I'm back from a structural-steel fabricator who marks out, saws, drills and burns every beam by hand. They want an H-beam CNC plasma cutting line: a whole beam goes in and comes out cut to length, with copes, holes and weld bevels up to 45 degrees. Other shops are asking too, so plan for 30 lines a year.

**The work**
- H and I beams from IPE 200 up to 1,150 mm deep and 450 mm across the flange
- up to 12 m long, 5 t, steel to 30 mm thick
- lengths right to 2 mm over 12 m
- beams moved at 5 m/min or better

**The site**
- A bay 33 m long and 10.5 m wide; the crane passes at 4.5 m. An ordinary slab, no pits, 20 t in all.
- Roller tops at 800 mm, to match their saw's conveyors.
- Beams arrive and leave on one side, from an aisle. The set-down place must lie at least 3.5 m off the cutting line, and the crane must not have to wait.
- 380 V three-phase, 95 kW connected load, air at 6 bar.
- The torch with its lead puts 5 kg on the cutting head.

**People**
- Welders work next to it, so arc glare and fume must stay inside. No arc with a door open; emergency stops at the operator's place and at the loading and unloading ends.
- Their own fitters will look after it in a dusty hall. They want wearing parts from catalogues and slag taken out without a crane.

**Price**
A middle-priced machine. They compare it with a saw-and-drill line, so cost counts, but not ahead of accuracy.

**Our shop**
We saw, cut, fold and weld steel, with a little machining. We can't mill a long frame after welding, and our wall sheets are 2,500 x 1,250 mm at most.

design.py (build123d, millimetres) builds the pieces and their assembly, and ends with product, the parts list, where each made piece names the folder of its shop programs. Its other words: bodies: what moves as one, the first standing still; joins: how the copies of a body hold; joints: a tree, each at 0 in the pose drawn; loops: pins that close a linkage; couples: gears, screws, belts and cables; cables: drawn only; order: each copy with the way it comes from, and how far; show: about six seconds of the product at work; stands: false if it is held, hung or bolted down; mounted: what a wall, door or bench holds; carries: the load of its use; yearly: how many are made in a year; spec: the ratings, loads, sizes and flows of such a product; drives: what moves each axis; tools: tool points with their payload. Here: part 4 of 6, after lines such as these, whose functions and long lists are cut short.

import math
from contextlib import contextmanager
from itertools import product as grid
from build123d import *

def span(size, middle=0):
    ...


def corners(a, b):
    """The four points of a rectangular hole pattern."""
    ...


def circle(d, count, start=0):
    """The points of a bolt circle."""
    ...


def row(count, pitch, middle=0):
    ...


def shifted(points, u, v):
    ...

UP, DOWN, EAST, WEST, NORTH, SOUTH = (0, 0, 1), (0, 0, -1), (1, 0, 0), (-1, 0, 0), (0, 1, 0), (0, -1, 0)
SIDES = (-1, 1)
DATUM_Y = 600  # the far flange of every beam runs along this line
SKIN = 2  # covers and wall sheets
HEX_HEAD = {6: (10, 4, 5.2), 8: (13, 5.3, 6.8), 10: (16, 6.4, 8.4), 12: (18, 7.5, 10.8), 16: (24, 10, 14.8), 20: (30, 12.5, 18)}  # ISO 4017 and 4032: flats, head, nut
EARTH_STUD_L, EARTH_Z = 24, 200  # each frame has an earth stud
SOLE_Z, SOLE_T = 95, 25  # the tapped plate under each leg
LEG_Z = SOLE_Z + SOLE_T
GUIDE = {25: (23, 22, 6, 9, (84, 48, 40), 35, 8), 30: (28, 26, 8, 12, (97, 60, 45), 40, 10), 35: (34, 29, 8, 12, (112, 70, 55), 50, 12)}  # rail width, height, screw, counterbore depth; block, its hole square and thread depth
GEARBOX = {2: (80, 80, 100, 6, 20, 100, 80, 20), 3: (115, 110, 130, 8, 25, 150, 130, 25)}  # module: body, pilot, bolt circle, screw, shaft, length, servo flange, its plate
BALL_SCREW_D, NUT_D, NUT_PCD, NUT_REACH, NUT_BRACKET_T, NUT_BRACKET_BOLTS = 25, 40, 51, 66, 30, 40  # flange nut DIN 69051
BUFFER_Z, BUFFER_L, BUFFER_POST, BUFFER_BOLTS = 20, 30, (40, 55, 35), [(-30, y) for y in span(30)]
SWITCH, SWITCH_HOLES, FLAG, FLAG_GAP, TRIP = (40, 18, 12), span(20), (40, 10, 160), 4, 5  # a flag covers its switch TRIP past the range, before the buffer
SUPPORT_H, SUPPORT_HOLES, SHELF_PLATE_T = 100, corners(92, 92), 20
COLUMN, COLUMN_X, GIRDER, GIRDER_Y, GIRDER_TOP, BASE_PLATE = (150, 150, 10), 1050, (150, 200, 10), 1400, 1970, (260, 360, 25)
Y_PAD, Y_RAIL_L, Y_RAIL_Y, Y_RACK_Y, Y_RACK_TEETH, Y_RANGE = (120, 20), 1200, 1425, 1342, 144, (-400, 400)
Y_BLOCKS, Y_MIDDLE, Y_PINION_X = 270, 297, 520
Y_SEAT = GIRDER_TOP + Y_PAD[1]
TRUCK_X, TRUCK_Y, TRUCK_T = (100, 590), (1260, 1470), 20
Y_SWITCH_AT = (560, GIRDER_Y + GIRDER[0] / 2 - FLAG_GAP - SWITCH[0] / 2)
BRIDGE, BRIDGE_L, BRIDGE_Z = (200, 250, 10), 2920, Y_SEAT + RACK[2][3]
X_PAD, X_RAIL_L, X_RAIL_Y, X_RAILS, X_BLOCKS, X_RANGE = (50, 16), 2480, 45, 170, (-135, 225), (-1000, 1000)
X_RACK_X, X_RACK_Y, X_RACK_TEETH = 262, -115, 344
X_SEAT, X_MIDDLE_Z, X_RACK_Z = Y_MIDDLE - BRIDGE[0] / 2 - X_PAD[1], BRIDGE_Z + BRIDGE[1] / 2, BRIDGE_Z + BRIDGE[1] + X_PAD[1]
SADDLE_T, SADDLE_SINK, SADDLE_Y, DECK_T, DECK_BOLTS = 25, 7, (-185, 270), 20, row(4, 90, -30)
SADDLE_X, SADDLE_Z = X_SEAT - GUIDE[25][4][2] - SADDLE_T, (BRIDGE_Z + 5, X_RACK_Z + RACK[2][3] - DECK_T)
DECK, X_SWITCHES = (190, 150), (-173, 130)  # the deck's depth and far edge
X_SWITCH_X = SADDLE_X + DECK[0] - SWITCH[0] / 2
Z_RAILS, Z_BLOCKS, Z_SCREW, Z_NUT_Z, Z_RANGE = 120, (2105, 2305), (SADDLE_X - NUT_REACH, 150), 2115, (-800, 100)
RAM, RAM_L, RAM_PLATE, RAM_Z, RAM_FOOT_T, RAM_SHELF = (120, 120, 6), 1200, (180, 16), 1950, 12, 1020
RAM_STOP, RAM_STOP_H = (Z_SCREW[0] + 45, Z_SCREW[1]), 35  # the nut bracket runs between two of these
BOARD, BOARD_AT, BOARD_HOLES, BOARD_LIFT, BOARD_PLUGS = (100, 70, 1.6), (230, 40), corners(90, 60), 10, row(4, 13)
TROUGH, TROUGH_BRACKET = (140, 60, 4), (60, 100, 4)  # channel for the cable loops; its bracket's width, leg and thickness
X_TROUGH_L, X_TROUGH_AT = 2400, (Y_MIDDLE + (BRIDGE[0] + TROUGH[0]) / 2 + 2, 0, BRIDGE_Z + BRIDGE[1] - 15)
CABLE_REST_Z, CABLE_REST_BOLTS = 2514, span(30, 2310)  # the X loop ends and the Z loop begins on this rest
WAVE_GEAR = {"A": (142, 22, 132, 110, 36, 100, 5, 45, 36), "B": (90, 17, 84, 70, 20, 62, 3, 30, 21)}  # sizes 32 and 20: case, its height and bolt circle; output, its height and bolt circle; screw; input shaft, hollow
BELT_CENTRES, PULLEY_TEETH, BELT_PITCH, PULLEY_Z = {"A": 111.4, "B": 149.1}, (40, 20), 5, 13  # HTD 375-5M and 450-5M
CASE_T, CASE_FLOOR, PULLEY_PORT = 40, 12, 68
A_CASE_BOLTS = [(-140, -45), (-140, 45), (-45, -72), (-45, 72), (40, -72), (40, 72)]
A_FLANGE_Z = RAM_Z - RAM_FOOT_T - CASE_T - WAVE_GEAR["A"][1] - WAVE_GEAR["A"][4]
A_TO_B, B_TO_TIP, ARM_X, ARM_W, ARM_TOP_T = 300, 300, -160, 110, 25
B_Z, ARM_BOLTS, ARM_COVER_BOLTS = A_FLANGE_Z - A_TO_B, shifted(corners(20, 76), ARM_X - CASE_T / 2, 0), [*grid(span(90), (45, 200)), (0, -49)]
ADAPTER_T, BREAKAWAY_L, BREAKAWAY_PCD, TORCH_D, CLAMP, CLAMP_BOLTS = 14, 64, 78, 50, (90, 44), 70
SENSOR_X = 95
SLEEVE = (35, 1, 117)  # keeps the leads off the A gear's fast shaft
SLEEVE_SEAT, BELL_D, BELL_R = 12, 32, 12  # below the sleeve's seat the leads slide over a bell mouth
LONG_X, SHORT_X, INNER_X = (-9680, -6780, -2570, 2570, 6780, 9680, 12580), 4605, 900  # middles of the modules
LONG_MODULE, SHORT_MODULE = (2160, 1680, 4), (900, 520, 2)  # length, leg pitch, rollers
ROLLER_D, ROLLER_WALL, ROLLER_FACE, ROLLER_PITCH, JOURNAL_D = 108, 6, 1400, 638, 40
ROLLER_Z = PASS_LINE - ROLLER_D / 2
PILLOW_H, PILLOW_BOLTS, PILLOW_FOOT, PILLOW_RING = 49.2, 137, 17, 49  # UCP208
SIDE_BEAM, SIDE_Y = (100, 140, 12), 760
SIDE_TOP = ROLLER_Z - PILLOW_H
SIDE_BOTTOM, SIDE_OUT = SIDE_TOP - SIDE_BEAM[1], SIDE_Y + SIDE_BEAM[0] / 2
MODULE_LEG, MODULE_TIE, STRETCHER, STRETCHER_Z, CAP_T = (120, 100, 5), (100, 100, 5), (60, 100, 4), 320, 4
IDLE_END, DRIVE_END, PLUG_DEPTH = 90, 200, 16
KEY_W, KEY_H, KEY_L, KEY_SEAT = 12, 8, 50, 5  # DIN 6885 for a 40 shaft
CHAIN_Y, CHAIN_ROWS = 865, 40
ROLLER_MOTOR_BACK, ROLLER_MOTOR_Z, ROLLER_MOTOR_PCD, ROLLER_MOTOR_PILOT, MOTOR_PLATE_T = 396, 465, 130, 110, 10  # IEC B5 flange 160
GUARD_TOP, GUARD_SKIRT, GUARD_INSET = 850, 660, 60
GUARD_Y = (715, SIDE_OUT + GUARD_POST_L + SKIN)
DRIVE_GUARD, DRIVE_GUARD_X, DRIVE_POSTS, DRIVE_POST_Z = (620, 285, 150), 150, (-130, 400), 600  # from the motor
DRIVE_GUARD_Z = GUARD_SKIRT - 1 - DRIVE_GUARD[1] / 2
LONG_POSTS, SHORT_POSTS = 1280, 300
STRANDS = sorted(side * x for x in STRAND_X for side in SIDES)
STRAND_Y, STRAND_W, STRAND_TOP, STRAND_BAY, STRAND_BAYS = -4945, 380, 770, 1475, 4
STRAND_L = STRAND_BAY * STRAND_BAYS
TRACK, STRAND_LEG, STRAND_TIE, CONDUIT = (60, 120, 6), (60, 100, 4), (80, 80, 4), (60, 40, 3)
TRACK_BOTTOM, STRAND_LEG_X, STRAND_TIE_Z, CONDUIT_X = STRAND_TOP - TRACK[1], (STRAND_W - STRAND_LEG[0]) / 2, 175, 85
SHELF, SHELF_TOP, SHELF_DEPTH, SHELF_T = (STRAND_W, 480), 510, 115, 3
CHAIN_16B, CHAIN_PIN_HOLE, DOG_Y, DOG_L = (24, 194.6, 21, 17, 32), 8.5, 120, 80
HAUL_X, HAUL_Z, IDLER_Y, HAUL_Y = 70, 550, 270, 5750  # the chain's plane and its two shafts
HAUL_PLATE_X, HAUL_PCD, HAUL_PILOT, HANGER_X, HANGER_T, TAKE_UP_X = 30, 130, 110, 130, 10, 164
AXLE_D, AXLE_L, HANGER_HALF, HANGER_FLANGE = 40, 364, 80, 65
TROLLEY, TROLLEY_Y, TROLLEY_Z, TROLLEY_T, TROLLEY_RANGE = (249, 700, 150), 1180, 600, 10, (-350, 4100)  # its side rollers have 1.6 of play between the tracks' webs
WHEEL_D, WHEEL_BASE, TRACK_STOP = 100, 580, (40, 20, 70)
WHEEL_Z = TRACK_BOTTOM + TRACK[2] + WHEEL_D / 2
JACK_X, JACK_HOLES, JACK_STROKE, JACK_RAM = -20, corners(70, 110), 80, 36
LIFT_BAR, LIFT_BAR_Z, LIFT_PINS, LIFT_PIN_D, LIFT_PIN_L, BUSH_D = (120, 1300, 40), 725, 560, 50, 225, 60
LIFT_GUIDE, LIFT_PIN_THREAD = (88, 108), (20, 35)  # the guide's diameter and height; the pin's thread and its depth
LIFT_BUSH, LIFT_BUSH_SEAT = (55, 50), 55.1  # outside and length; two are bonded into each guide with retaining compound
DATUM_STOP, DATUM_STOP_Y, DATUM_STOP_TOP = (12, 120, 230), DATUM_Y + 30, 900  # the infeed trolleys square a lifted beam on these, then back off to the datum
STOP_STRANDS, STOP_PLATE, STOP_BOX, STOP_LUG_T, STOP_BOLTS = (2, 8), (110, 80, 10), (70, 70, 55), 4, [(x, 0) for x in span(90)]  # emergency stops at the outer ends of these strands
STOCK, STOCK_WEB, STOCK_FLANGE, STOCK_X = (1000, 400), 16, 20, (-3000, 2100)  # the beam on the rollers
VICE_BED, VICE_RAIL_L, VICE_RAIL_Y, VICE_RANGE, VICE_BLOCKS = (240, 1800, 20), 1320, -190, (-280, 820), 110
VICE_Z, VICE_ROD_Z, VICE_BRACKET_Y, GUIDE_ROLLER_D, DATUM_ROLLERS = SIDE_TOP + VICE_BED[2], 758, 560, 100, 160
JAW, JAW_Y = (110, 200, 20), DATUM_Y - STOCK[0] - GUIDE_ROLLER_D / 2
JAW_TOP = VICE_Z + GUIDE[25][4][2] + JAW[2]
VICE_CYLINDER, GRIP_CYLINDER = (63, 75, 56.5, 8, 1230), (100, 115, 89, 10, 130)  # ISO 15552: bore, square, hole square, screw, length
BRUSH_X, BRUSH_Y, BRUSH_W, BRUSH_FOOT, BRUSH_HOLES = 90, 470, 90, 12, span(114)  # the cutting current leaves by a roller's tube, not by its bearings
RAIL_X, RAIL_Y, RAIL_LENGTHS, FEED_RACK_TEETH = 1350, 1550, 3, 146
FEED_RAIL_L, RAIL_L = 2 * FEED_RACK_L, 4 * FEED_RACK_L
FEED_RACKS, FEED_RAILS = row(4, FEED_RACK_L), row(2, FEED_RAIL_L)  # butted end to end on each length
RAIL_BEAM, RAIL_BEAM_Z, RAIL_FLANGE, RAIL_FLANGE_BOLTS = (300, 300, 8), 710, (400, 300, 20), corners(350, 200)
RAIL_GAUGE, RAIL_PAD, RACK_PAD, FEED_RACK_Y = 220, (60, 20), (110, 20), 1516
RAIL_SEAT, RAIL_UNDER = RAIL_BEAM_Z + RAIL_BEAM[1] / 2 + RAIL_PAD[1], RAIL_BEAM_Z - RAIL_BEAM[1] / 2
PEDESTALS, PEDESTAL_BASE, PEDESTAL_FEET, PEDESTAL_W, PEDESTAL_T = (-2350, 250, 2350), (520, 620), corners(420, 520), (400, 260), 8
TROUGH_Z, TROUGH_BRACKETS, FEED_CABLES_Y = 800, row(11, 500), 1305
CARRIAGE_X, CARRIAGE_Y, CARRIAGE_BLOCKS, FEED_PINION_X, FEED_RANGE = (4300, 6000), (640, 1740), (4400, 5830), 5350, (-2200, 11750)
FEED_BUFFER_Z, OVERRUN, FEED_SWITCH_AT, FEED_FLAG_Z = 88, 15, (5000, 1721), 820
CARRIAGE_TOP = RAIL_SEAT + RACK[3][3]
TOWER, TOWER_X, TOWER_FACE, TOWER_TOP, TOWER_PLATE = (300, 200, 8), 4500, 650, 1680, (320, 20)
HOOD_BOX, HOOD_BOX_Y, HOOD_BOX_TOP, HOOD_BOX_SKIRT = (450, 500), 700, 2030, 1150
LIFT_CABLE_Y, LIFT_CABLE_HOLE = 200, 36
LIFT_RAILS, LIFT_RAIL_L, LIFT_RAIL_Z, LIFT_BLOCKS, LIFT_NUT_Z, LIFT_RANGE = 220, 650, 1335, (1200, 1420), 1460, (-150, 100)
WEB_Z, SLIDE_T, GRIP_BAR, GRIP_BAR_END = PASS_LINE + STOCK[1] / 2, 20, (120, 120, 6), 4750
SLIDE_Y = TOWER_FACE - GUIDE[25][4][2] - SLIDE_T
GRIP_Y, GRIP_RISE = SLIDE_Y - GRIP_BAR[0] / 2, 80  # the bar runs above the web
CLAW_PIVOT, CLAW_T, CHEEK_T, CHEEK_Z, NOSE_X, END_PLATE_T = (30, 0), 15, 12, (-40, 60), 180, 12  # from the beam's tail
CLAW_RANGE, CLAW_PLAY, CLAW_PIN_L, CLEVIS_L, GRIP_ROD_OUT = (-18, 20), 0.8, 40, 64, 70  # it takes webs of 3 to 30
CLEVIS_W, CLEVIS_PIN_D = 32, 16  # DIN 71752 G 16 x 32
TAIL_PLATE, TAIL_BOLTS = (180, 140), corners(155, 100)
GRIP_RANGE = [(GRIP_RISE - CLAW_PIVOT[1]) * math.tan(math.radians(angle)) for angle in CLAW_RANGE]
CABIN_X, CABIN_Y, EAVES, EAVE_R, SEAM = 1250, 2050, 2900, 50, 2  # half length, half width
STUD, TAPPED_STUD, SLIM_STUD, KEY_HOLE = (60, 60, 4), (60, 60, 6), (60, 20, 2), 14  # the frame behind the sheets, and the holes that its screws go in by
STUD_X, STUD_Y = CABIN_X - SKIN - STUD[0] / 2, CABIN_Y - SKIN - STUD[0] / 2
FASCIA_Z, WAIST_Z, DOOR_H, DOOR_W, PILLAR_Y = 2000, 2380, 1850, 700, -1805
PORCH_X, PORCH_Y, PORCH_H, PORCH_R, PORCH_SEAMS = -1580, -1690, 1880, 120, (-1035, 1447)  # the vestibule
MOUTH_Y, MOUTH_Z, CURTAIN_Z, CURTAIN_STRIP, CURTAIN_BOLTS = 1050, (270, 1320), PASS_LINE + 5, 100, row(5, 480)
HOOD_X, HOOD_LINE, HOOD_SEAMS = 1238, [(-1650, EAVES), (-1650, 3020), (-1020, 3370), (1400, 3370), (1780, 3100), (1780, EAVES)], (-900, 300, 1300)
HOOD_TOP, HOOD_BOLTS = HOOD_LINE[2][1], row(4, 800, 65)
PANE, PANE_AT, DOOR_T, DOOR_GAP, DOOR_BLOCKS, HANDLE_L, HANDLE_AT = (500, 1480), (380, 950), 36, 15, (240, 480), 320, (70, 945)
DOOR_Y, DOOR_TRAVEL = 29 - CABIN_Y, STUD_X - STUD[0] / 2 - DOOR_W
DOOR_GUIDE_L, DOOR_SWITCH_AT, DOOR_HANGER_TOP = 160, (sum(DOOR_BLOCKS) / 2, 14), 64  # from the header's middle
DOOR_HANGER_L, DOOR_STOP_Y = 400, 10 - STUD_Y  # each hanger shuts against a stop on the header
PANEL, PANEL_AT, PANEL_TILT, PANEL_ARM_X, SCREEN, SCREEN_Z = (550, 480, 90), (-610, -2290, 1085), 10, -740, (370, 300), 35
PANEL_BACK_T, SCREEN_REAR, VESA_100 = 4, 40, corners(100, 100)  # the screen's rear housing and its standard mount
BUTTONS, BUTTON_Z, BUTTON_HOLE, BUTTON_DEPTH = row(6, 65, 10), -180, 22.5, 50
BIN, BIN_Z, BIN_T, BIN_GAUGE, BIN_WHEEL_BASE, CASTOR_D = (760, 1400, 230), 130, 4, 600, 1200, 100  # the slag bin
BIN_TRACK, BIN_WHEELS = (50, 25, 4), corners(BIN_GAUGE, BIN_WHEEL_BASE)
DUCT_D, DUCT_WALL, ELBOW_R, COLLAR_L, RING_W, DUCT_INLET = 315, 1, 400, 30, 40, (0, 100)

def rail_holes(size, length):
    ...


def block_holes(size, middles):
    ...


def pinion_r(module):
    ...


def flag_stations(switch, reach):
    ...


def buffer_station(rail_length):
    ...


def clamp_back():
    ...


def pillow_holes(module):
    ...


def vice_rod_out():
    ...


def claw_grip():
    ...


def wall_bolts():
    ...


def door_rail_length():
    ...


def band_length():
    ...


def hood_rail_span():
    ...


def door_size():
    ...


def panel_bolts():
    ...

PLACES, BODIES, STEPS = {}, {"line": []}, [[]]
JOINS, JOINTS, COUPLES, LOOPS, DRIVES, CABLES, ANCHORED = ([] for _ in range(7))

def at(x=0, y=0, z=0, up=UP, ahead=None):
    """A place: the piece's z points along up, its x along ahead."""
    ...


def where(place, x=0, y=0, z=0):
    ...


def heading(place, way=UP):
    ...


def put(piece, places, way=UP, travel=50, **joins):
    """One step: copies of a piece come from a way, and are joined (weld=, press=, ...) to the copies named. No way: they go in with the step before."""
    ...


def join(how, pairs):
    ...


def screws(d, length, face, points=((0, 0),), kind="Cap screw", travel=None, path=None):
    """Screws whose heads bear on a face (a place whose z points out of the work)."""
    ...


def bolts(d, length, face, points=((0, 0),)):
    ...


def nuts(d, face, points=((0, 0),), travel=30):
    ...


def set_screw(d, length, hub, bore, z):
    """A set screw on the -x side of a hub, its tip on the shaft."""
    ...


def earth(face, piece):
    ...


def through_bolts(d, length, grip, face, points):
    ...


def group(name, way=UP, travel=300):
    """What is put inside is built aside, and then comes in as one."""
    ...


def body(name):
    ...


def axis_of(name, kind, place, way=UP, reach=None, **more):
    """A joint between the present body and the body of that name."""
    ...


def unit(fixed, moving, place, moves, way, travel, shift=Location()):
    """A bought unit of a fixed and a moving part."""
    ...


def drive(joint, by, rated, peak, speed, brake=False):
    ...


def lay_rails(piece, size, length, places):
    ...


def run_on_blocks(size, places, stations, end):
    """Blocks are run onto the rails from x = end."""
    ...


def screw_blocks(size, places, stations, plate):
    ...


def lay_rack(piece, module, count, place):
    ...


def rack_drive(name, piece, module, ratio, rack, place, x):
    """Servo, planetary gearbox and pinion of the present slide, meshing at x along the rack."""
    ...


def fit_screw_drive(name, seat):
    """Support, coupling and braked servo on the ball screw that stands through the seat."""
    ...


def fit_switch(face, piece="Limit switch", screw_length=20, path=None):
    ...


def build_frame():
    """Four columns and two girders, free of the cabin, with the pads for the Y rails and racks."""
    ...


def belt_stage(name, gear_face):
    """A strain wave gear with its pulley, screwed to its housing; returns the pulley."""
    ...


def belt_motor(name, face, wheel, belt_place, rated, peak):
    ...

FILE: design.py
def build_wrist():
    under = RAM_Z - RAM_FOOT_T - CASE_T
    axis_of("A", "hinge", at(z=A_FLANGE_Z, up=DOWN), reach=(-180, 180))
    with group("A unit", DOWN, 100):
        put("A housing", at(z=under))
        wheel = belt_stage("A", at(z=under, up=DOWN))
    screws(8, 30, at(z=RAM_Z), A_CASE_BOLTS)
    belt_motor("A", at(-BELT_CENTRES["A"], 0, RAM_Z, DOWN, WEST), wheel, at(z=(under + RAM_Z) / 2, ahead=WEST), 80, 240)
    with body("A"):
        with group("arm top", DOWN, SLEEVE[2]):
            top = put("Arm top", at(z=A_FLANGE_Z))
            put("Cable sleeve", at(z=A_FLANGE_Z - SLEEVE_SEAT), glue=top)
        screws(5, 35, at(z=A_FLANGE_Z - ARM_TOP_T, up=DOWN), circle(WAVE_GEAR["A"][5], 8))
        put("Laser sensor", at(SENSOR_X, 0, A_FLANGE_Z - ARM_TOP_T), DOWN)
        screws(5, 40, at(SENSOR_X, 0, A_FLANGE_Z + 3), [(0, y) for y in span(30)])
        inside, gear = at(ARM_X, 0, B_Z, EAST), at(ARM_X, 0, B_Z, EAST, UP)
        axis_of("B", "hinge", at(0, 0, B_Z, EAST), reach=(-100, 100))
        with group("B unit", DOWN, 100):
            put("Arm", inside)
            wheel = belt_stage("B", gear)
            belt_motor("B", gear * at(BELT_CENTRES["B"], up=DOWN), wheel, gear * Pos(0, 0, -PULLEY_Z - 13), 30, 80)
            put("Belt cover", inside * Pos(0, 0, -CASE_T), WEST)
            screws(4, 10, at(ARM_X - CASE_T - SKIN, 0, B_Z, WEST, SOUTH), ARM_COVER_BOLTS)
            with body("B"):
                flange = gear * Pos(0, 0, WAVE_GEAR["B"][1] + WAVE_GEAR["B"][4])
                put("Torch adapter", flange, EAST)
                screws(3, 16, flange * Pos(0, 0, ADAPTER_T - 4), circle(WAVE_GEAR["B"][5], 8))
                put("Breakaway", flange * Pos(0, 0, ADAPTER_T), EAST)
                screws(5, 20, flange * Pos(0, 0, ADAPTER_T + 8), circle(BREAKAWAY_PCD, 4, 22.5))
                cradle = put("Torch cradle", at(z=B_Z), EAST)
                screws(6, 20, at(clamp_back() + 10, 0, B_Z, EAST), [(0, z) for z in span(22)])
                torch = put("Plasma torch", at(z=B_Z), EAST, clamp=cradle)
                put("Torch cap", at(z=B_Z), EAST, clamp=torch)
                screws(6, 50, at(36, 0, B_Z, EAST), corners(CLAMP_BOLTS, 24))
        screws(8, 45, at(z=A_FLANGE_Z + 3), ARM_BOLTS)


def build_ram():
    """The ram carries its rails, screw and servo; blocks and nut belong to the saddle."""
    rails, seat = [at(RAM[0] / 2 + RAM_PLATE[1], y, RAM_Z + RAM_L / 2, EAST, UP) for y in span(Z_RAILS)], at(*Z_SCREW, RAM_Z + RAM_SHELF)
    stations = [z - RAM_Z - RAM_L / 2 for z in Z_BLOCKS]
    with body(axis_of("Z", "slide", at(z=RAM_Z), UP, Z_RANGE)):
        foot = put("Ram foot", at(z=RAM_Z))
        post = put("Ram tube", at(z=RAM_Z), weld=foot)
        put("Ram plate", at(RAM[0] / 2, 0, RAM_Z), EAST, weld=[foot, post])
        put("Ram shelf", seat, NORTH, weld=post)
        lay_rails("Z rail", 25, RAM_L, rails)
        spindle = axis_of("Z screw", "hinge", seat)
    run_on_blocks(25, rails, stations, RAM_L / 2)
    put("Saddle", at(SADDLE_X, 0, X_MIDDLE_Z), EAST)
    screw_blocks(25, rails, stations, SADDLE_T)
    put("Nut bracket", at(*Z_SCREW, Z_NUT_Z), WEST, 150)
    screws(8, 40, at(SADDLE_X + SADDLE_T, Z_SCREW[1], Z_NUT_Z - NUT_BRACKET_T / 2, EAST), [(y, 0) for y in span(NUT_BRACKET_BOLTS)])
    with body("Z"):
        put("Ram stop", at(*RAM_STOP, RAM_Z))
        put("Ram stop", at(*RAM_STOP, RAM_Z + RAM_SHELF - SHELF_PLATE_T, DOWN), DOWN)
    with body(spindle):
        screw = put("Z ball screw", seat, UP, RAM_SHELF + 20)
    nut = put("Z ball nut", at(*Z_SCREW, Z_NUT_Z), None)
    screws(6, 20, at(*Z_SCREW, Z_NUT_Z + 10), circle(NUT_PCD, 4, 45))
    with body("Z"):
        outer, inner = unit("Tail bearing outer", "Tail bearing inner", at(*Z_SCREW, RAM_Z - RAM_FOOT_T), spindle, DOWN, 20)
        join("glue", [(outer, foot)])
        join("press", [(inner, screw)])
        drive("Z", fit_screw_drive(spindle, seat), 1350, 4000, 100, brake=True)
        build_wrist()
        put("Screw cover", at(z=RAM_Z), NORTH, 150)
        screws(5, 10, at(-30, RAM[1] / 2 + SKIN, RAM_Z, NORTH, UP), [(z, 0) for z in row(3, 400, 510)])
    COUPLES.append({"follows": spindle, "drive": "Z", "ratio": 36, "between": [screw, nut], "unit": True})


def build_saddle(rails, rack, rack_place):
    stations, deck = [y - X_RAIL_Y for y in X_BLOCKS], at(*BOARD_AT, SADDLE_Z[1] + DECK_T)
    with group("saddle and ram", WEST, 200):
        build_ram()
    for rail in rails:
        screws(6, 25, rail * Pos(0, 0, GUIDE[25][4][2] + SADDLE_T - SADDLE_SINK), block_holes(25, [(x, 0) for x in stations]))
    with group("X drive", UP, 100):
        put("Saddle deck", at(SADDLE_X, 0, SADDLE_Z[1]))
        drive("X", rack_drive("X", "Gantry", 2, 20, rack, rack_place, 0), 800, 2400, 100)
        for y in X_SWITCHES:
            fit_switch(at(X_SWITCH_X, y, SADDLE_Z[1] + DECK_T))
        put("Board spacer", [deck * Pos(*hole) for hole in BOARD_HOLES])
        put("Sensor board", deck * Pos(0, 0, BOARD_LIFT))
        screws(3, 6, deck * Pos(0, 0, BOARD_LIFT + BOARD[2]), BOARD_HOLES)
        put("Board cover", deck)
        screws(4, 10, deck * Pos(0, 0, SKIN), [(0, y) for y in span(120)])
    screws(8, 40, at(SADDLE_X + SADDLE_T / 2, 0, SADDLE_Z[1] + DECK_T), [(0, y) for y in DECK_BOLTS])
    put("Cable rest", at(SADDLE_X + SADDLE_T / 2, SADDLE_Y[0], CABLE_REST_Z), SOUTH)
    screws(6, 16, at(SADDLE_X + SADDLE_T / 2, SADDLE_Y[0] - TROUGH_BRACKET[2], 0, SOUTH), [(0, z) for z in CABLE_REST_BOLTS])


def screw_rail(size, length, place, stations, screw_length):
    """The blocks that were just run on are pushed aside for the screws under them."""
    _, h, screw, sunk, (block_l, _, _) = GUIDE[size][:5]
    seat, last = place * Pos(0, 0, h - sunk), len(PLACES[f"Guide block {size}"])
    hidden = [x for x in rail_holes(size, length) if min(abs(x - station) for station in stations) < block_l / 2 + screw]
    screws(screw, screw_length, seat, [(x, 0) for x in rail_holes(size, length) if x not in hidden])
    screws(screw, screw_length, seat, [(x, 0) for x in hidden])
    STEPS[-1][-1]["aside"] = {f"Guide block {size}-{last - k}": heading(place, (120, 0, 0)) for k in range(len(stations))}


def mount_guides(piece, size, length, rails, stations, slide, stops):
    """Rails come with their blocks on, and go in between the buffers."""
    for stop in stops:
        put("Buffer post", stop, heading(stop))
        screws(8, BUFFER_POST[2] + 10, stop * Pos(0, 0, BUFFER_POST[2]), BUFFER_BOLTS)
        put("Buffer", stop * at(z=BUFFER_Z, up=EAST), heading(stop, EAST))
    for k, place in enumerate(rails, 1):
        with group(f"{slide} guide {k}", heading(place), 80):
            put(piece, place)
            with body(slide):
                run_on_blocks(size, [place], stations, length / 2)
        screw_rail(size, length, place, stations, size)

def build_gantry():
    stops = build_frame()
    y_rails, y_stations = [at(Y_MIDDLE, y, Y_SEAT) for y in span(2 * Y_RAIL_Y)], span(Y_BLOCKS)
    y_places = [at(Y_PINION_X, side * Y_RACK_Y, Y_SEAT, ahead=(-side, 0, 0)) for side in SIDES]
    y_racks = [lay_rack("Y rack", 2, Y_RACK_TEETH, place) for place in y_places]
    mount_guides("Y rail", 30, Y_RAIL_L, y_rails, y_stations, axis_of("Y", "slide", at(Y_MIDDLE, 0, Y_SEAT), EAST, Y_RANGE), stops)
    x_rails, x_place = [at(X_SEAT, X_RAIL_Y, z, WEST) for z in span(X_RAILS, X_MIDDLE_Z)], at(X_RACK_X, X_RACK_Y, X_RACK_Z, ahead=NORTH)
    stops = [rail * at(side * buffer_station(X_RAIL_L), ahead=(-side, 0, 0)) for rail in x_rails for side in SIDES]
    flags = [flag_stations(y, X_RANGE)[k] for k, y in enumerate(X_SWITCHES)]
    with body("Y"):
        with group("bridge", UP, 100):
            beam = put("Bridge beam", at(Y_MIDDLE, 0, X_MIDDLE_Z))
            put("Bridge truck", [at(0, side * GIRDER_Y, BRIDGE_Z - TRUCK_T / 2, (0, 0, side)) for side in SIDES], DOWN, weld=beam)
            put("X rail pad", x_rails, WEST, weld=beam)
            put("X rack pad", x_place, weld=beam)
            put("Limit flag", [at(SADDLE_X + DECK[0] + FLAG_GAP, y, BRIDGE_Z + BRIDGE[1], ahead=SOUTH) for y in flags], weld=beam)
            brackets = put("Trough bracket", [at(Y_MIDDLE + BRIDGE[0] / 2, y, X_TROUGH_AT[2], ahead=NORTH) for y in row(3, 1000)], EAST, weld=beam)
            put("X trough", at(*X_TROUGH_AT, ahead=NORTH), weld=brackets)
            motors = [rack_drive(f"Y{k}", "Gantry", 2, 20, rack, place, 0) for k, (rack, place) in enumerate(zip(y_racks, y_places), 1)]
            fit_switch(at(*Y_SWITCH_AT, BRIDGE_Z, ahead=NORTH))
        drive("Y", motors[0], 2000, 6000, 100)
        screw_blocks(30, y_rails, y_stations, TRUCK_T)
        x_rack = lay_rack("X rack", 2, X_RACK_TEETH, x_place)
        mount_guides("X rail", 25, X_RAIL_L, x_rails, [y - X_RAIL_Y for y in X_BLOCKS], axis_of("X", "slide", at(X_SEAT, 0, X_MIDDLE_Z), NORTH, X_RANGE), stops)
        with body("X"):
            build_saddle(x_rails, x_rack, x_place)


build_gantry()


def build_roller(name, x, driven):
    """A roller with its bearings, set down on the side beams."""
    middle = at(x, 0, ROLLER_Z, NORTH)
    axis_of(name, "hinge", middle)
    with group(name, UP, 120):
        with body(name):
            shell = put("Roller tube", middle)
            put("Idle journal", at(x, -ROLLER_FACE / 2, ROLLER_Z, SOUTH), SOUTH, weld=shell)
            put("Drive journal" if driven else "Idle journal", middle * Pos(0, 0, ROLLER_FACE / 2), NORTH, weld=shell)
        for side in SIDES:
            unit("Pillow block", "Pillow insert", at(x, side * SIDE_Y, ROLLER_Z), name, (0, side, 0), DRIVE_END)
        if driven:
            with body(name):
                put("Key", middle * Pos(JOURNAL_D / 2 - KEY_SEAT, 0, CHAIN_Y), EAST, 20)
                wheel = put("Roller sprocket", middle * Pos(0, 0, CHAIN_Y), NORTH, 80)
                set_screw(8, 16, middle, JOURNAL_D, CHAIN_Y)
                return wheel


def build_module(number, x, size, driven):
    module, posts = (LONG_MODULE, LONG_POSTS) if size == "Long" else (SHORT_MODULE, SHORT_POSTS)
    length, leg_pitch, count = module
    rollers, lines = row(count, ROLLER_PITCH, x), span(2 * SIDE_Y)
    feet, beam_z, motor_x = shifted(corners(leg_pitch, 2 * SIDE_Y), x, 0), SIDE_TOP - SIDE_BEAM[1] / 2, rollers[-1] - ROLLER_MOTOR_BACK
    with group(f"module frame {number}", EAST if x > 0 else WEST, length):
        beams = put(f"{size} side beam", [at(x, y, beam_z) for y in lines])
        put("Module tie", [at(u, 0, beam_z) for u in span(leg_pitch, x)], UP, 150, weld=beams)
        legs = put("Module leg", [at(*foot, LEG_Z) for foot in feet], DOWN)
        ties = put("Module tie", [at(u, 0, STRETCHER_Z) for u in span(leg_pitch, x)], DOWN, 300)
        stretchers = put(f"{size} stretcher", [at(x, y, STRETCHER_Z) for y in lines], DOWN, 300)
        soles = put("Module sole", [at(*foot, SOLE_Z) for foot in feet], DOWN)
        for others in (beams * 2, stretchers * 2, [tie for tie in ties for _ in SIDES], soles):
            join("weld", zip(legs, others))
        for side in SIDES:
            join("weld", zip(put("Side beam cap", [at(x + side * (length - CAP_T) / 2, y, beam_z) for y in lines], (side, 0, 0)), beams))
        if driven:
            put("Roller motor plate", at(motor_x, SIDE_OUT, ROLLER_MOTOR_Z), NORTH, weld=beams[1])
            put("Guard post", [at(u, SIDE_Y, SIDE_TOP) for u in span(posts, x)], weld=beams[1])
            put("Guard post", [at(motor_x + u, SIDE_OUT, DRIVE_POST_Z, NORTH) for u in DRIVE_POSTS], NORTH, weld=beams[1])
        earth(at(feet[1][0], SIDE_Y + MODULE_LEG[1] / 2, EARTH_Z, NORTH), legs[1])
        ANCHORED.extend(put("Levelling foot", [at(*foot) for foot in feet], DOWN, 70))
    names = [f"roller {number}{letter}" for letter in "abcd"[:count]]
    wheels = [build_roller(name, u, driven) for name, u in zip(names, rollers)]
    screws(12, 30, at(x, 0, SIDE_TOP + PILLOW_FOOT), [(u, y) for u, _ in pillow_holes(module) for y in lines], "Flange bolt")
    if driven:
        flange, rows = at(motor_x, SIDE_OUT, ROLLER_MOTOR_Z, NORTH), span(CHAIN_ROWS, CHAIN_Y)
        shaft = axis_of(f"outfeed {number}", "hinge", flange)
        motor = unit("Roller gearmotor", "Roller gearmotor shaft", flange, shaft, SOUTH, 200)
        bolts(8, 20, flange * Pos(0, 0, MOTOR_PLATE_T), circle(ROLLER_MOTOR_PCD, 4, 45))
        with body(shaft):
            pinion = put("Motor sprocket", at(motor_x, rows[1], ROLLER_MOTOR_Z, NORTH), NORTH, 60)
            set_screw(8, 20, at(motor_x, rows[1], ROLLER_MOTOR_Z, NORTH), 30, -24)
        chain = put("Drive chain", at(motor_x, rows[1], ROLLER_MOTOR_Z, NORTH, (ROLLER_MOTOR_BACK, 0, ROLLER_Z - ROLLER_MOTOR_Z)), "wound")
        COUPLES.append({"follows": names[-1], "drive": shaft, "between": [wheels[-1], pinion], "belt": chain})
        for k in reversed(range(count - 1)):
            chain = put("Roller chain", at(rollers[k], rows[k % 2], ROLLER_Z, NORTH), "wound")
            COUPLES.append({"follows": names[k], "drive": names[k + 1], "between": wheels[k:k + 2], "belt": chain})
        drive(shaft, motor, 230, 400, 168)
        put(f"{size} guard", at(x, 0, GUARD_TOP), UP, 200)
        bolts(8, 16, at(x, SIDE_Y, GUARD_TOP), [(u, 0) for u in span(posts)])
        put("Drive guard", at(motor_x + DRIVE_GUARD_X, GUARD_Y[1], DRIVE_GUARD_Z, SOUTH), NORTH, 200)
        bolts(8, 16, at(motor_x, GUARD_Y[1], DRIVE_POST_Z, NORTH), [(u, 0) for u in DRIVE_POSTS])


MODULES = sorted([*((x, "Long") for x in LONG_X), *((side * x, "Short") for x in (SHORT_X, INNER_X) for side in SIDES)], key=lambda module: abs(module[0]))
for number, (x, size) in enumerate(MODULES, 1):
    build_module(number, x, size, driven=x < -INNER_X)


def build_trolley(number, x):
    """The trolley runs inside the tracks; its jack raises the bar that carries the beam over the rollers."""
    floor, jack_top = at(x, STRAND_Y + TROLLEY_Y, TROLLEY_Z), at(x + JACK_X, STRAND_Y + TROLLEY_Y, TROLLEY_Z)
    travel = axis_of(f"transfer {number}", "slide", floor, NORTH, TROLLEY_RANGE)
    with group(f"trolley {number}", SOUTH, TROLLEY_Y + LIFT_BAR[1]), body(travel):
        lift = axis_of(f"lift {number}", "slide", jack_top, UP, (0, JACK_STROKE))
        frame = put("Trolley", floor)
        dog = put("Chain dog", floor * Pos(HAUL_X, DOG_Y, TROLLEY_T), weld=frame)
        guides = put("Lift guide", [jack_top * Pos(0, y, TROLLEY_T) for y in span(LIFT_PINS)], weld=frame)
        for k in (2, 1):
            bushes = put("Lift bush", [jack_top * Pos(0, y, TROLLEY_T + LIFT_GUIDE[1] - k * LIFT_BUSH[1]) for y in span(LIFT_PINS)], UP, 120)
            join("glue", zip(bushes, guides))
        jack = unit("Jack", "Jack ram", jack_top, lift, DOWN, 160)
        bolts(12, 25, jack_top * Pos(0, 0, TROLLEY_T), JACK_HOLES)
        for side in SIDES:
            wall = floor * at(side * TROLLEY[0] / 2, 0, WHEEL_Z - TROLLEY_Z, (side, 0, 0))
            put("Track roller", [wall * Pos(y, 0) for y in span(WHEEL_BASE)], (side, 0, 0))
            nuts(20, wall * at(z=-TROLLEY_T, up=DOWN), [(y, 0) for y in span(WHEEL_BASE)])
        with body(lift), group(f"lift bar {number}", UP, LIFT_PIN_L):
            bar = jack_top * Pos(0, 0, LIFT_BAR_Z - TROLLEY_Z)
            put("Lift bar", bar)
            put("Lift pin", [bar * Pos(0, y) for y in span(LIFT_PINS)], DOWN)
            screws(LIFT_PIN_THREAD[0], 70, bar * Pos(0, 0, LIFT_BAR[2]), [(0, y) for y in span(LIFT_PINS)], "Flat screw")
        with body(lift):
            screws(12, 60, bar * Pos(0, 0, LIFT_BAR[2]), kind="Flat screw")
    drive(lift, jack, 20000, 25000, 8, brake=True)
    return travel, dog


def build_strand(number, x):
    origin, bays, end = at(x, STRAND_Y), [k * STRAND_BAY for k in range(STRAND_BAYS + 1)], STRAND_LEG[1] / 2
    feet = [(u, y) for u in span(2 * STRAND_LEG_X) for y in bays]
    with group(f"strand {number}", UP, 900):
        tracks = put("Strand track", [origin * at(side * STRAND_W / 2, STRAND_L / 2, STRAND_TOP - TRACK[1] / 2, ahead=(-side, 0, 0)) for side in SIDES])
        legs = put("Strand leg", [origin * Pos(*foot, LEG_Z) for foot in feet], DOWN)
        outer, inner = legs[::len(bays)], legs[STRAND_BAYS::len(bays)]
        head = put("Strand tie", origin * Pos(0, STRAND_L, TRACK_BOTTOM - STRAND_TIE[1] / 2), NORTH, 120, weld=inner)
        ties = put("Strand tie", [origin * Pos(0, y, STRAND_TIE_Z) for y in bays], DOWN, 120)
        soles = put("Strand sole", [origin * Pos(0, y, SOLE_Z) for y in bays], DOWN)
        for others in ([track for track in tracks for _ in bays], ties * 2, soles * 2):
            join("weld", zip(legs, others))
        put("Haul plate", origin * Pos(HAUL_PLATE_X, HAUL_Y, HAUL_Z), SOUTH, 120, weld=[ties[-1], head])
        put("Strand conduit", origin * Pos(CONDUIT_X, 0, STRAND_TIE_Z + (STRAND_TIE[1] + CONDUIT[1]) / 2), SOUTH, STRAND_L + 100, weld=ties)
        join("weld", zip(put("Idler hanger", [origin * at(0, IDLER_Y, HAUL_Z, (0, 0, side), (side, 0, 0)) for side in SIDES], DOWN), tracks))
        if x > 0:
            put("Datum stop", at(x + STRAND_W / 2, DATUM_STOP_Y, DATUM_STOP_TOP), EAST, weld=tracks[1])
        if number in STOP_STRANDS:
            put("Stop plate", origin * at(STRAND_W / 2, STOP_PLATE[0], STRAND_TOP - TRACK[1] / 2, EAST), EAST, weld=tracks[1])
        earth(origin * at(STRAND_LEG_X, STRAND_L + end, EARTH_Z, NORTH), inner[1])
        ANCHORED.extend(put("Levelling foot", [origin * Pos(*foot) for foot in feet], DOWN, 70))
        travel, dog = build_trolley(number, x)
        for side, limit in zip(SIDES, TROLLEY_RANGE):
            y = TROLLEY_Y + limit + side * ((WHEEL_BASE + WHEEL_D) / 2 + 10)
            put("Track stop", origin * Pos(TRACK[2] + 20 - STRAND_W / 2, y, TRACK_BOTTOM + TRACK[2]), EAST, 60, weld=tracks[0])
        put("Strand tie", origin * Pos(0, 0, SHELF_TOP), SOUTH, 120, weld=outer)
        put("Strand shelf", origin * at(0, -end - SHELF[1] / 2, SHELF_TOP, DOWN), SOUTH, weld=outer)
        put("Strand cap", origin * Pos(0, -end, TRACK_BOTTOM), SOUTH, weld=tracks)
        put("Strand cap", origin * at(0, STRAND_L + end, TRACK_BOTTOM, ahead=WEST), NORTH, weld=tracks)
        head, tail = (origin * at(HAUL_X, y, HAUL_Z, EAST) for y in (HAUL_Y, IDLER_Y))
        shaft, idler = axis_of(f"haul shaft {number}", "hinge", head), axis_of(f"haul idler {number}", "hinge", tail)
        motor = unit("Haul gearmotor", "Haul gearmotor shaft", origin * Pos(HAUL_PLATE_X, HAUL_Y, HAUL_Z), shaft, [(-4.5, 0, 0), (0, -650, -10), (0, 0, -60), (-400, 0, 0)], None)
        bolts(10, 25, origin * at(HAUL_PLATE_X + MOTOR_PLATE_T, HAUL_Y, HAUL_Z, EAST), circle(HAUL_PCD, 4, 45))
        with body(shaft):
            wheel = put("Haul sprocket", head, [(49, 0, 0), (0, -300, -20)])
            set_screw(8, 20, head, 35, 25)
        with group(f"idler {number}", [(0, 220, 0), (0, 0, -60), (-500, 0, 0)]):
            put("Idler axle", origin * Pos(0, IDLER_Y, HAUL_Z))
            _, idle_wheel = unit("Idler sleeve", "Idler sprocket", tail, idler, EAST, 150)
            set_screw(6, 8, tail, AXLE_D, 23)
        chain = put("Haul chain", tail, "wound")
        flange, take_ups = origin * at(0, IDLER_Y - HANGER_HALF, HAUL_Z, SOUTH), [(u, 0) for u in span(2 * TAKE_UP_X)]
        nuts(10, flange * at(z=-HANGER_T, up=DOWN), take_ups)  # they lock the take-up screws
        bolts(10, 110, flange, take_ups)
    COUPLES.append({"follows": shaft, "drive": travel, "ratio": -360 / (math.pi * CHAIN_16B[1]), "cable": True})
    run = [[on, where(origin, HAUL_X, y, HAUL_Z + CHAIN_16B[1] / 2), list(NORTH)] for on, y in ((travel, TROLLEY_Y + DOG_Y + DOG_L / 2), (shaft, HAUL_Y))]
    CABLES.append({"d": CHAIN_PIN_HOLE, "finish": "blackened steel", "through": run})
    COUPLES.append({"follows": idler, "drive": shaft, "between": [idle_wheel, wheel], "belt": chain})
    drive(travel, motor, 5000, 9000, 133, brake=True)


for number, x in enumerate(STRANDS, 1):
    build_strand(number, x)
for seat in PLACES["Stop plate"]:
    put("Stop station", seat * Pos(0, 0, STOP_PLATE[2]), EAST)
    screws(5, 12, seat * Pos(0, 0, STOP_PLATE[2] + STOP_LUG_T), STOP_BOLTS, "Washer screw")


def build_vice(number, x, beams):
    """A cylinder draws the jaw's roller against the beam, and the beam against two datum rollers."""
    rail, jaw, stations = at(x, VICE_RAIL_Y, VICE_Z, ahead=NORTH), at(x, JAW_Y, JAW_TOP), span(VICE_BLOCKS, JAW_Y - VICE_RAIL_Y)
    datum, face = [at(u, DATUM_Y + GUIDE_ROLLER_D / 2, JAW_TOP) for u in span(DATUM_ROLLERS, x)], at(x, VICE_BRACKET_Y, VICE_ROD_Z, SOUTH)
    inward = -1 if x > 0 else 1
    bed, brush = put("Vice bed", at(x, 0, VICE_Z - VICE_BED[2] / 2, (0, 0, inward), (inward, 0, 0)), UP, 300, weld=beams), at(x + inward * BRUSH_X, BRUSH_Y, VICE_Z, ahead=(inward, 0, 0))
    put("Vice bracket", at(x, VICE_BRACKET_Y, VICE_ROD_Z), UP, 300, weld=bed)
    put("Datum post", [place * Pos(0, 0, VICE_Z - JAW_TOP) for place in datum], UP, 300, weld=bed)
    put("Earthing brush", brush, UP, 300)
    screws(6, 20, brush * Pos(0, 0, BRUSH_FOOT), [(0, y) for y in BRUSH_HOLES])
    lay_rails("Vice rail", 25, VICE_RAIL_L, [rail])
    slide = axis_of(f"vice {number}", "slide", jaw, NORTH, VICE_RANGE)
    with body(slide):
        run_on_blocks(25, [rail], stations, -VICE_RAIL_L / 2)
        with group(f"vice jaw {number}", UP, 300):
            plate = put("Vice jaw", jaw)
            put("Jaw lug", at(x, JAW_Y + JAW[1] / 2, VICE_ROD_Z), NORTH, weld=plate)
        screw_blocks(25, [rail], stations, JAW[2])
        unit("Guide roller stud", "Guide roller", jaw, axis_of(f"jaw roller {number}", "hinge", jaw), UP, 300)
    drive(slide, unit("Vice cylinder", "Vice piston", face, slide, NORTH, vice_rod_out() + 40), 1600, 1850, 200)
    screws(8, 25, face * Pos(0, 0, END_PLATE_T), corners(VICE_CYLINDER[2], VICE_CYLINDER[2]))
    for letter, place in zip("ab", datum):
        unit("Guide roller stud", "Guide roller", place, axis_of(f"datum roller {number}{letter}", "hinge", place), UP, 300)


def build_rail_length(number, x, stops, flags):
    half, near = (RAIL_L - RAIL_FLANGE[2]) / 2, RAIL_Y - RAIL_BEAM[0] / 2
    with group(f"feed rail {number}", UP, 900):
        beam = put("Rail beam", at(x, RAIL_Y, RAIL_BEAM_Z))
        for side in SIDES:
            put("Rail flange", at(x + side * half, RAIL_Y, RAIL_BEAM_Z), (side, 0, 0), weld=beam)
        for piece, y in zip(("Feed rack pad", "Feed rail pad"), span(RAIL_GAUGE, RAIL_Y)):
            put(piece, at(x, y, RAIL_SEAT), weld=beam)
        brackets = put("Trough bracket", [at(x + u, near, TROUGH_Z) for u in TROUGH_BRACKETS], SOUTH, weld=beam)
        put("Feed trough", at(x, near - TROUGH[0] / 2 - 2, TROUGH_Z), weld=brackets)
        for u in PEDESTALS:
            foot = at(x + u, RAIL_Y, LEG_Z)
            sides = put("Pedestal side", [foot * Pos(0, y) for y in span(PEDESTAL_W[1])], DOWN, weld=beam)
            for side in SIDES:
                put("Pedestal flank", foot * at(ahead=(side, 0, 0)), (side, 0, 0), 100, weld=sides)
            base = put("Pedestal base", at(x + u, RAIL_Y, SOLE_Z), DOWN, weld=sides)
            if u == PEDESTALS[1]:
                earth(at(x + u + 120, RAIL_Y - PEDESTAL_BASE[1] / 2, SOLE_Z + SOLE_T / 2, SOUTH), base)
            ANCHORED.extend(put("Levelling foot", [at(*point) for point in shifted(PEDESTAL_FEET, x + u, RAIL_Y)], DOWN, 70))
        for stop in stops:
            put("Feed stop", stop, weld=beam)
            put("Buffer", stop * at(z=FEED_BUFFER_Z, up=EAST), heading(stop, EAST))
        for flag in flags:
            bracket = put("Trough bracket", at(flag.position.X, RAIL_Y + RAIL_BEAM[0] / 2, FEED_FLAG_Z, ahead=WEST), NORTH, weld=beam)
            put("Limit flag", flag, weld=bracket)
        lay_rails("Feed rail", 35, FEED_RAIL_L, [at(x + u, y, RAIL_SEAT) for u, y in grid(FEED_RAILS, span(RAIL_GAUGE, RAIL_Y))])
        return [(lay_rack("Feed rack", 3, FEED_RACK_TEETH, at(x + u, FEED_RACK_Y, RAIL_SEAT)), x + u) for u in FEED_RACKS]


def build_gripper():
    """A rear cylinder pulls the claw shut on the web through a rod in the bar."""
    tail, line = at(STOCK_X[1], GRIP_Y, WEB_Z), at(STOCK_X[1], GRIP_Y, WEB_Z + GRIP_RISE)
    end, pivot = line * Pos(GRIP_BAR_END - STOCK_X[1], 0), tail * Pos(CLAW_PIVOT[0], 0, CLAW_PIVOT[1])
    bar = put("Gripper bar", line)
    put("Gripper slide", at(TOWER_X, SLIDE_Y, WEB_Z), NORTH, weld=bar)
    put("Tail plate", end, EAST, weld=bar)
    nose = put("Nose plate", line * Pos(NOSE_X, 0), WEST, weld=bar)
    put("Gripper cheek", [tail * Pos(0, y) for y in span(claw_grip() - CHEEK_T)], WEST, weld=nose)
    rod, claw = axis_of("grip", "slide", line, WEST, GRIP_RANGE), axis_of("claw", "hinge", pivot, SOUTH, CLAW_RANGE)
    with group("grip cylinder", EAST, GRIP_BAR_END - STOCK_X[1]):
        put("Cylinder plate", end * Pos(END_PLATE_T, 0))
        drive(rod, unit("Grip cylinder", "Grip piston", end * at(2 * END_PLATE_T, up=WEST), rod, EAST, 60), 4500, 4700, 25)
        screws(10, 25, end * at(END_PLATE_T, up=WEST), corners(GRIP_CYLINDER[2], GRIP_CYLINDER[2]))
        with body(rod), group("pull rod", WEST, 40):
            put("Pull rod", line, WEST)
            nuts(16, line * at(CLAW_PIVOT[0] + CLEVIS_L + HEX_HEAD[16][2], up=WEST), travel=50)
            nuts(16, end * at(2 * END_PLATE_T - GRIP_ROD_OUT - HEX_HEAD[16][2], up=EAST), travel=50)
            put("Clevis", line * Pos(CLAW_PIVOT[0], 0), WEST)
    screws(8, 25, end * at(2 * END_PLATE_T, up=EAST), TAIL_BOLTS)
    with body(claw):
        put("Claw", tail, DOWN, 170)
    put("Claw pin", pivot * at(y=claw_grip() / 2, up=NORTH), NORTH, 90)
    nuts(16, pivot * at(y=claw_grip() / 2 - CLAW_PIN_L, up=SOUTH))
    with body(rod):
        put("Clevis pin", line * at(CLAW_PIVOT[0], CLEVIS_W / 2, up=NORTH), NORTH, 60)
        nuts(12, line * at(CLAW_PIVOT[0], -CLEVIS_W / 2, up=SOUTH))
    LOOPS.append({"between": [claw, rod], "type": "slot", "at": where(line, CLAW_PIVOT[0]), "axis": list(NORTH), "along": list(UP)})


def build_carriage(rack, rack_x):
    rails = [at(0, y, RAIL_SEAT) for y in span(RAIL_GAUGE, RAIL_Y)]
    lift_rails, stations = [at(x, TOWER_FACE, LIFT_RAIL_Z, SOUTH, UP) for x in span(LIFT_RAILS, TOWER_X)], [z - LIFT_RAIL_Z for z in LIFT_BLOCKS]
    nut_place, seat = (at(TOWER_X, SLIDE_Y - NUT_REACH, z, ahead=NORTH) for z in (LIFT_NUT_Z, TOWER_TOP + SHELF_PLATE_T))
    top = at(TOWER_X, HOOD_BOX_Y, TOWER_TOP)
    with body(axis_of("C", "slide", at(TOWER_X, RAIL_Y, RAIL_SEAT), EAST, FEED_RANGE)):
        run_on_blocks(35, rails, CARRIAGE_BLOCKS, RAIL_X)
        with group("carriage", UP, 400):
            plate = put("Carriage plate", at(TOWER_X, RAIL_Y, CARRIAGE_TOP))
            put("Pinion guard", at(FEED_PINION_X, FEED_RACK_Y + pinion_r(3), CARRIAGE_TOP - GEARBOX[3][7]), DOWN, weld=plate)
            tower = put("Tower tube", at(TOWER_X, TOWER_FACE + TOWER_PLATE[1] + TOWER[1] / 2, CARRIAGE_TOP), weld=plate)
            back = put("Tower plate", at(TOWER_X, TOWER_FACE, CARRIAGE_TOP), weld=[plate, tower])
            put("Tower shelf", top, weld=tower)
            put("Shelf grommet", top * at(0, LIFT_CABLE_Y, SHELF_PLATE_T / 2, DOWN))
            put("Lift stop", [at(x, TOWER_FACE, CARRIAGE_TOP) for x in span(LIFT_RAILS, TOWER_X)], SOUTH, weld=back)
            drive("C", rack_drive("C", "Feed", 3, 40, rack, at(rack_x, FEED_RACK_Y, RAIL_SEAT), FEED_PINION_X - rack_x), 4000, 8000, 100)
            fit_switch(at(*FEED_SWITCH_AT, CARRIAGE_TOP, ahead=NORTH))
            lift, spindle = axis_of("gripper lift", "slide", nut_place, UP, LIFT_RANGE), axis_of("lift screw", "hinge", seat)
            mount_guides("Lift rail", 25, LIFT_RAIL_L, lift_rails, stations, lift, [])
            with body(lift):
                with group("gripper", SOUTH, 200):
                    build_gripper()
                    put("Nut bracket", nut_place, SOUTH)
                    screws(8, 35, at(TOWER_X, SLIDE_Y + SLIDE_T, LIFT_NUT_Z - NUT_BRACKET_T / 2, NORTH), [(x, 0) for x in span(NUT_BRACKET_BOLTS)])
                screw_blocks(25, lift_rails, stations, SLIDE_T)
                nut, screw = unit("Lift ball nut", "Lift ball screw", nut_place, spindle, UP, 480, Pos(0, 0, TOWER_TOP + SHELF_PLATE_T - LIFT_NUT_Z))
                screws(6, 20, nut_place * Pos(0, 0, 10), circle(NUT_PCD, 4, 45))
            drive(lift, fit_screw_drive(spindle, seat), 2700, 8000, 100, brake=True)
            COUPLES.append({"follows": spindle, "drive": lift, "ratio": -72, "between": [screw, nut], "unit": True})
            with group("tower box", UP, 900):
                wraps = [put("Tower cover", top), put("Tower hood", top * Rot(0, 0, 180))]
                put("Tower lid", at(TOWER_X, HOOD_BOX_Y, HOOD_BOX_TOP, DOWN), weld=wraps)
            for side in SIDES:
                screws(6, 12, top * at(side * HOOD_BOX[0] / 2, 0, SHELF_PLATE_T / 2, (side, 0, 0)), [(y, 0) for y in span(300)])
        screw_blocks(35, rails, CARRIAGE_BLOCKS, GEARBOX[3][7])


def build_feed():
    middles = [RAIL_X + (k + 0.5) * RAIL_L for k in range(RAIL_LENGTHS)]
    stops = [at(edge + limit + side * (BUFFER_L + OVERRUN), RAIL_Y + 22, RAIL_SEAT - RAIL_PAD[1], ahead=(-side, 0, 0)) for side, edge, limit in zip(SIDES, CARRIAGE_X, FEED_RANGE)]
    flags, racks = [at(x, FEED_SWITCH_AT[1] + SWITCH[0] / 2 + FLAG_GAP, FEED_FLAG_Z) for x in flag_stations(FEED_SWITCH_AT[0], FEED_RANGE)], []
    for k, x in enumerate(middles, 1):
        racks += build_rail_length(k, x, *([place for place in places if abs(place.position.X - x) < RAIL_L / 2] for places in (stops, flags)))
    for x in middles[1:]:
        through_bolts(16, 60, 2 * RAIL_FLANGE[2], at(x - RAIL_L / 2 + RAIL_FLANGE[2], RAIL_Y, RAIL_BEAM_Z, EAST), RAIL_FLANGE_BOLTS)
    build_carriage(*min(racks, key=lambda rack: abs(rack[1] - FEED_PINION_X)))


for number, x in enumerate(span(2 * INNER_X), 1):
    build_vice(number, x, [f"Short side beam-{2 * number - k}" for k in (1, 0)])
build_feed()


def end_wall_frame(side):
    x = side * STUD_X
    posts = put("End post", [at(x, end * (STUD_Y - STUD[0]), ahead=(end, 0, 0)) for end in SIDES])
    ANCHORED.extend(posts)
    top = put("Eaves rail", at(x, 0, EAVES - SKIN - STUD[0] / 2), (side, 0, 0), 80, weld=posts)
    head, waist = put("End rail", [at(x, 0, z) for z in (PORCH_H, FASCIA_Z)], (side, 0, 0), 80, weld=posts)
    return posts, top, waist, head


def build_front_wall():
    """The outfeed wall with its vestibule; sheets are stitch-welded to the frame from inside."""
    face, porch, frame_x = at(SKIN / 2 - CABIN_X), at(PORCH_X + SKIN / 2), PORCH_X + SKIN + STUD[0] / 2
    with group("front wall", UP, 1400):
        posts, top, waist, head = end_wall_frame(-1)
        jambs = put("Jamb", [at(-STUD_X, y) for y in (PILLAR_Y, PORCH_Y)], WEST, weld=head)
        for piece in ("Far fascia", "Near fascia"):
            put(piece, face, WEST, weld=[top, waist])
        put("Pillar", face, WEST, weld=[posts[0], jambs[0]])
        put("Near band", face, WEST, weld=[waist, jambs[0]])
        put("Top band", [face * Pos(0, k * band_length() - MOUTH_Y) for k in (0, 1)], WEST, weld=[waist, head])
        shells = [put(piece, at(), WEST, weld=head) for piece in ("Near porch shell", "Far porch shell")]
        roof = put("Porch roof", at(z=PORCH_H - SKIN / 2), WEST, 400, weld=[head, *shells])
        faces = [put(piece, porch, WEST, weld=shell) for piece, shell in zip(("Near porch face", "Far porch face"), shells)]
        jambs = put("Jamb", [at(frame_x, y) for y in span(2 * MOUTH_Y + STUD[0])], EAST, 100)
        join("weld", zip(jambs, faces))
        lintel = put("Lintel", at(frame_x, 0, MOUTH_Z[1] + STUD[0] / 2), WEST, 100, weld=jambs)
        put("Porch brow", porch, WEST, weld=[lintel, roof])
    sill = put("Sill rail", at(frame_x, 0, MOUTH_Z[0] - STUD[0] / 2), EAST, 100, weld=jambs)
    put("Porch sill", porch, [(-10, 0, 0), (0, -2800, 0)], weld=sill)
    put("Front apron", at(PORCH_X + SKIN + STUD[0] + SKIN / 2), EAST, 60, weld=[sill, *jambs])


def build_rear_wall():
    face = at(CABIN_X - SKIN / 2)
    with group("rear wall", UP, 1400):
        posts, top, waist, head = end_wall_frame(1)
        jambs = put("Jamb", [at(STUD_X, y) for y in span(2 * MOUTH_Y + STUD[0])], EAST, weld=head)
        lintel = put("Lintel", at(STUD_X, 0, MOUTH_Z[1] + STUD[0] / 2, ahead=WEST), EAST, 80, weld=jambs)
        for piece in ("Far fascia", "Rear fascia"):
            put(piece, face, EAST, weld=[top, waist])
        for turn, post, jamb in zip((180, 0), posts, jambs):
            put("Rear side sheet", face * Rot(0, 0, turn), EAST, weld=[post, jamb])
        put("Rear brow", face, EAST, weld=[lintel, head])
    put("Rear apron", at(CABIN_X + SKIN / 2), EAST, 120, weld=["Rear side sheet-1", "Rear side sheet-2"])


def build_side_wall(side):
    y, out, face = side * STUD_Y, (0, side, 0), at(y=side * (CABIN_Y - SKIN / 2))
    with group("door wall" if side < 0 else "far wall", out, 500):
        posts = put("Corner post", [at(x, y, ahead=(-side, 0, 0)) for x in span(2 * STUD_X)])
        waist, top = put("Side rail", [at(0, y, z) for z in (WAIST_Z, EAVES - SKIN - 1.5 * STUD[0])], out, 80, weld=posts)
        head = put("Door header" if side < 0 else "Side rail", at(0, y, DOOR_H + STUD[0] / 2), out, 80, weld=posts)
        if side < 0:
            jambs = put("Door jamb", [at(x, SKIN + SLIM_STUD[1] / 2 - CABIN_Y) for x in span(2 * DOOR_W + STUD[0])], out, weld=head)
            put("Track stop", [at(x, DOOR_STOP_Y, DOOR_H + STUD[0]) for x in span(sum(DOOR_BLOCKS) - DOOR_HANGER_L - TRACK_STOP[0])], UP, weld=head)
        else:
            jambs = put("Jamb", [at(0, y)], out, weld=head)
            earth(at(0, y - STUD[0] / 2, EARTH_Z, SOUTH), jambs[0])
        for piece, post, jamb in zip(("Left door sheet", "Right door sheet") if side < 0 else ("Lead sheet", "Connector sheet"), posts, jambs * 2):
            put(piece, face, out, weld=[post, jamb])
        put("Waist sheet", face, out, weld=[head, waist])
        put("Near eave" if side < 0 else "Far eave", at(), out, weld=[waist, top])
    for x in span(2 * STUD_X):
        screws(6, 12, at(x, side * (STUD_Y - STUD[0] / 2 - STUD[2]), 0, (0, -side, 0), UP), [(z, 0) for _, z in wall_bolts()], travel=80)


def build_hood():
    with group("hood", UP, 600):
        rails = put("Hood rail", [at(side * (HOOD_X - SKIN - STUD[0] / 2), sum(hood_rail_span()) / 2, EAVES - SKIN + STUD[0] / 2, ahead=(side, 0, 0)) for side in SIDES])
        near, far = ([put(piece, at(side * (HOOD_X - SKIN / 2)), (side, 0, 0), weld=rail) for side, rail in zip(SIDES, rails)] for piece in ("Near gable", "Far gable"))
        ribs = [put("Hood rib", at(0, y, HOOD_TOP - SKIN - 10), weld=near if y < 0 else far) for y in HOOD_SEAMS]
        for piece, gables, rib in (("Near slope", near, ribs[0]), ("Far slope", far, ribs[2])):
            halves = [put(piece, at(x), UP, 500, weld=rib) for x in span(HOOD_X - SKIN)]
            join("weld", [halves, *zip(halves, gables)])
        put("Plain roof", at(z=HOOD_TOP - SKIN / 2), weld=ribs[1:])
        roof = put("Duct roof", at(z=HOOD_TOP - SKIN / 2), weld=ribs[:2])
        put("Duct collar", at(*DUCT_INLET, HOOD_TOP), weld=roof)
    for x in span(2 * STUD_X):
        screws(6, 14, at(x, 0, EAVES - SKIN - STUD[2], DOWN, NORTH), [(y, 0) for y in HOOD_BOLTS], "Washer screw", travel=80)

def hang_doors():
    rail = at(0, STUD[0] / 2 - STUD_Y, DOOR_H + STUD[0] / 2, NORTH)
    with group("door guide", NORTH, 80):
        put("Door rail", rail)
        for side, name in zip(SIDES, ("left door", "right door")):
            with body(axis_of(name, "slide", rail, (side, 0, 0), (0, DOOR_TRAVEL))):
                run_on_blocks(25, [rail], [side * x for x in DOOR_BLOCKS], side * door_rail_length() / 2)
    screw_rail(25, door_rail_length(), rail, [side * x for side, x in grid(SIDES, DOOR_BLOCKS)], 20)
    for side, name, jamb in zip(SIDES, ("left door", "right door"), ("Door jamb-1", "Door jamb-2")):
        switch = at(side * DOOR_SWITCH_AT[0], DOOR_SWITCH_AT[1] - STUD_Y, DOOR_H + STUD[0] / 2)
        fit_switch(switch * Pos(0, 0, STUD[0] / 2), "Door switch", path=[(0, 0, 30), (0, 150, 0), (0, 0, -300), (0, -600, 0)])
        with body(name):
            with group(name, NORTH, 200):
                leaf = put(name.capitalize(), at(side * DOOR_W / 2, DOOR_Y, DOOR_GAP + door_size()[1] / 2, NORTH, WEST))
                put("Door hanger", at(side * sum(DOOR_BLOCKS) / 2, DOOR_Y, DOOR_H + STUD[0] / 2), weld=leaf)
                fit_switch(switch * at(z=DOOR_HANGER_TOP, up=DOWN), "Door tag", 16)
                put("Pane", at(side * PANE_AT[0], DOOR_Y + SKIN, PANE_AT[1]), NORTH, glue=leaf)  # with elastic glazing adhesive
                fit_handle(at(side * HANDLE_AT[0], DOOR_Y, HANDLE_AT[1], SOUTH, UP))
            screw_blocks(25, [rail], [side * x for x in DOOR_BLOCKS], 4)
        put("Door guide", at(side * (DOOR_W + STUD[0] - DOOR_GUIDE_L / 2), DOOR_Y + DOOR_T / 2), [(side * DOOR_GUIDE_L, 0, 0), (0, 200, 0)], weld=jamb)


def fit_handle(face):
    put("Handle", face, heading(face))
    screws(8, 16, face * at(z=-SKIN, up=DOWN), [(x, 0) for x in span(HANDLE_L)])


def fit_in_sheet(piece, places):
    put(piece, places, heading(places[0]), 60)
    put("Ring nut", [place * at(z=-SKIN, up=DOWN) for place in places], heading(places[0], DOWN), 100)


def build_panel():
    front = at(*PANEL_AT, SOUTH) * Rot(-PANEL_TILT, 0, 0)
    back, buttons = front * Pos(0, 0, -PANEL[2]), [front * Pos(x, BUTTON_Z) for x in BUTTONS]
    arm = put("Panel arm", at(PANEL_ARM_X, -CABIN_Y, PANEL_AT[2]), SOUTH, weld="Left door sheet-1")
    put("Panel back", back, heading(front), weld=arm)
    put("Touch screen", back * Pos(0, SCREEN_Z, PANEL_BACK_T), heading(front))
    screws(4, 10, back * at(0, SCREEN_Z, up=DOWN), VESA_100)
    with group("panel front", heading(front), 120):
        put("Panel front", front * at(up=DOWN, ahead=WEST))
        fit_in_sheet("Push button", buttons[:-1])
        fit_in_sheet("Stop button", buttons[-1:])
        fit_handle(front * at(-PANEL[0] / 2, 0, -35, WEST))
    for side in SIDES:
        screws(4, 8, front * at(0, side * PANEL[1] / 2, -panel_bolts()[0][1], (0, side, 0)), [(x, 0) for x, _ in panel_bolts()])


def build_slag_bin():
    """It rolls in two floor tracks, and out through the doors."""
    floor, doors = at(z=BIN_TRACK[2]), {"left door": DOOR_TRAVEL, "right door": DOOR_TRAVEL}
    tracks = put("Bin track", [at(x, ahead=NORTH) for x in span(BIN_GAUGE)], SOUTH, 2500)
    join("weld", zip(put("Track stop", [floor * Pos(x, (BIN_WHEEL_BASE + CASTOR_D) / 2 + 10) for x in span(BIN_GAUGE)], NORTH, 1200), tracks))
    ANCHORED.extend(tracks)
    with body(axis_of("slag bin", "slide", floor, SOUTH, (0, BIN[1]), lifts_off=True, comes_out=True, after=doors)), group("slag bin", SOUTH, 2500):
        put("Slag bin", floor * Pos(0, 0, BIN_Z))
        for k, wheel in enumerate(BIN_WHEELS, 1):
            unit("Castor fork", "Castor wheel", floor * Pos(*wheel), axis_of(f"castor {k}", "hinge", floor * at(*wheel, CASTOR_D / 2, EAST)), DOWN, 30)
        nuts(12, floor * Pos(0, 0, BIN_Z + BIN_T), BIN_WHEELS, BIN[2])
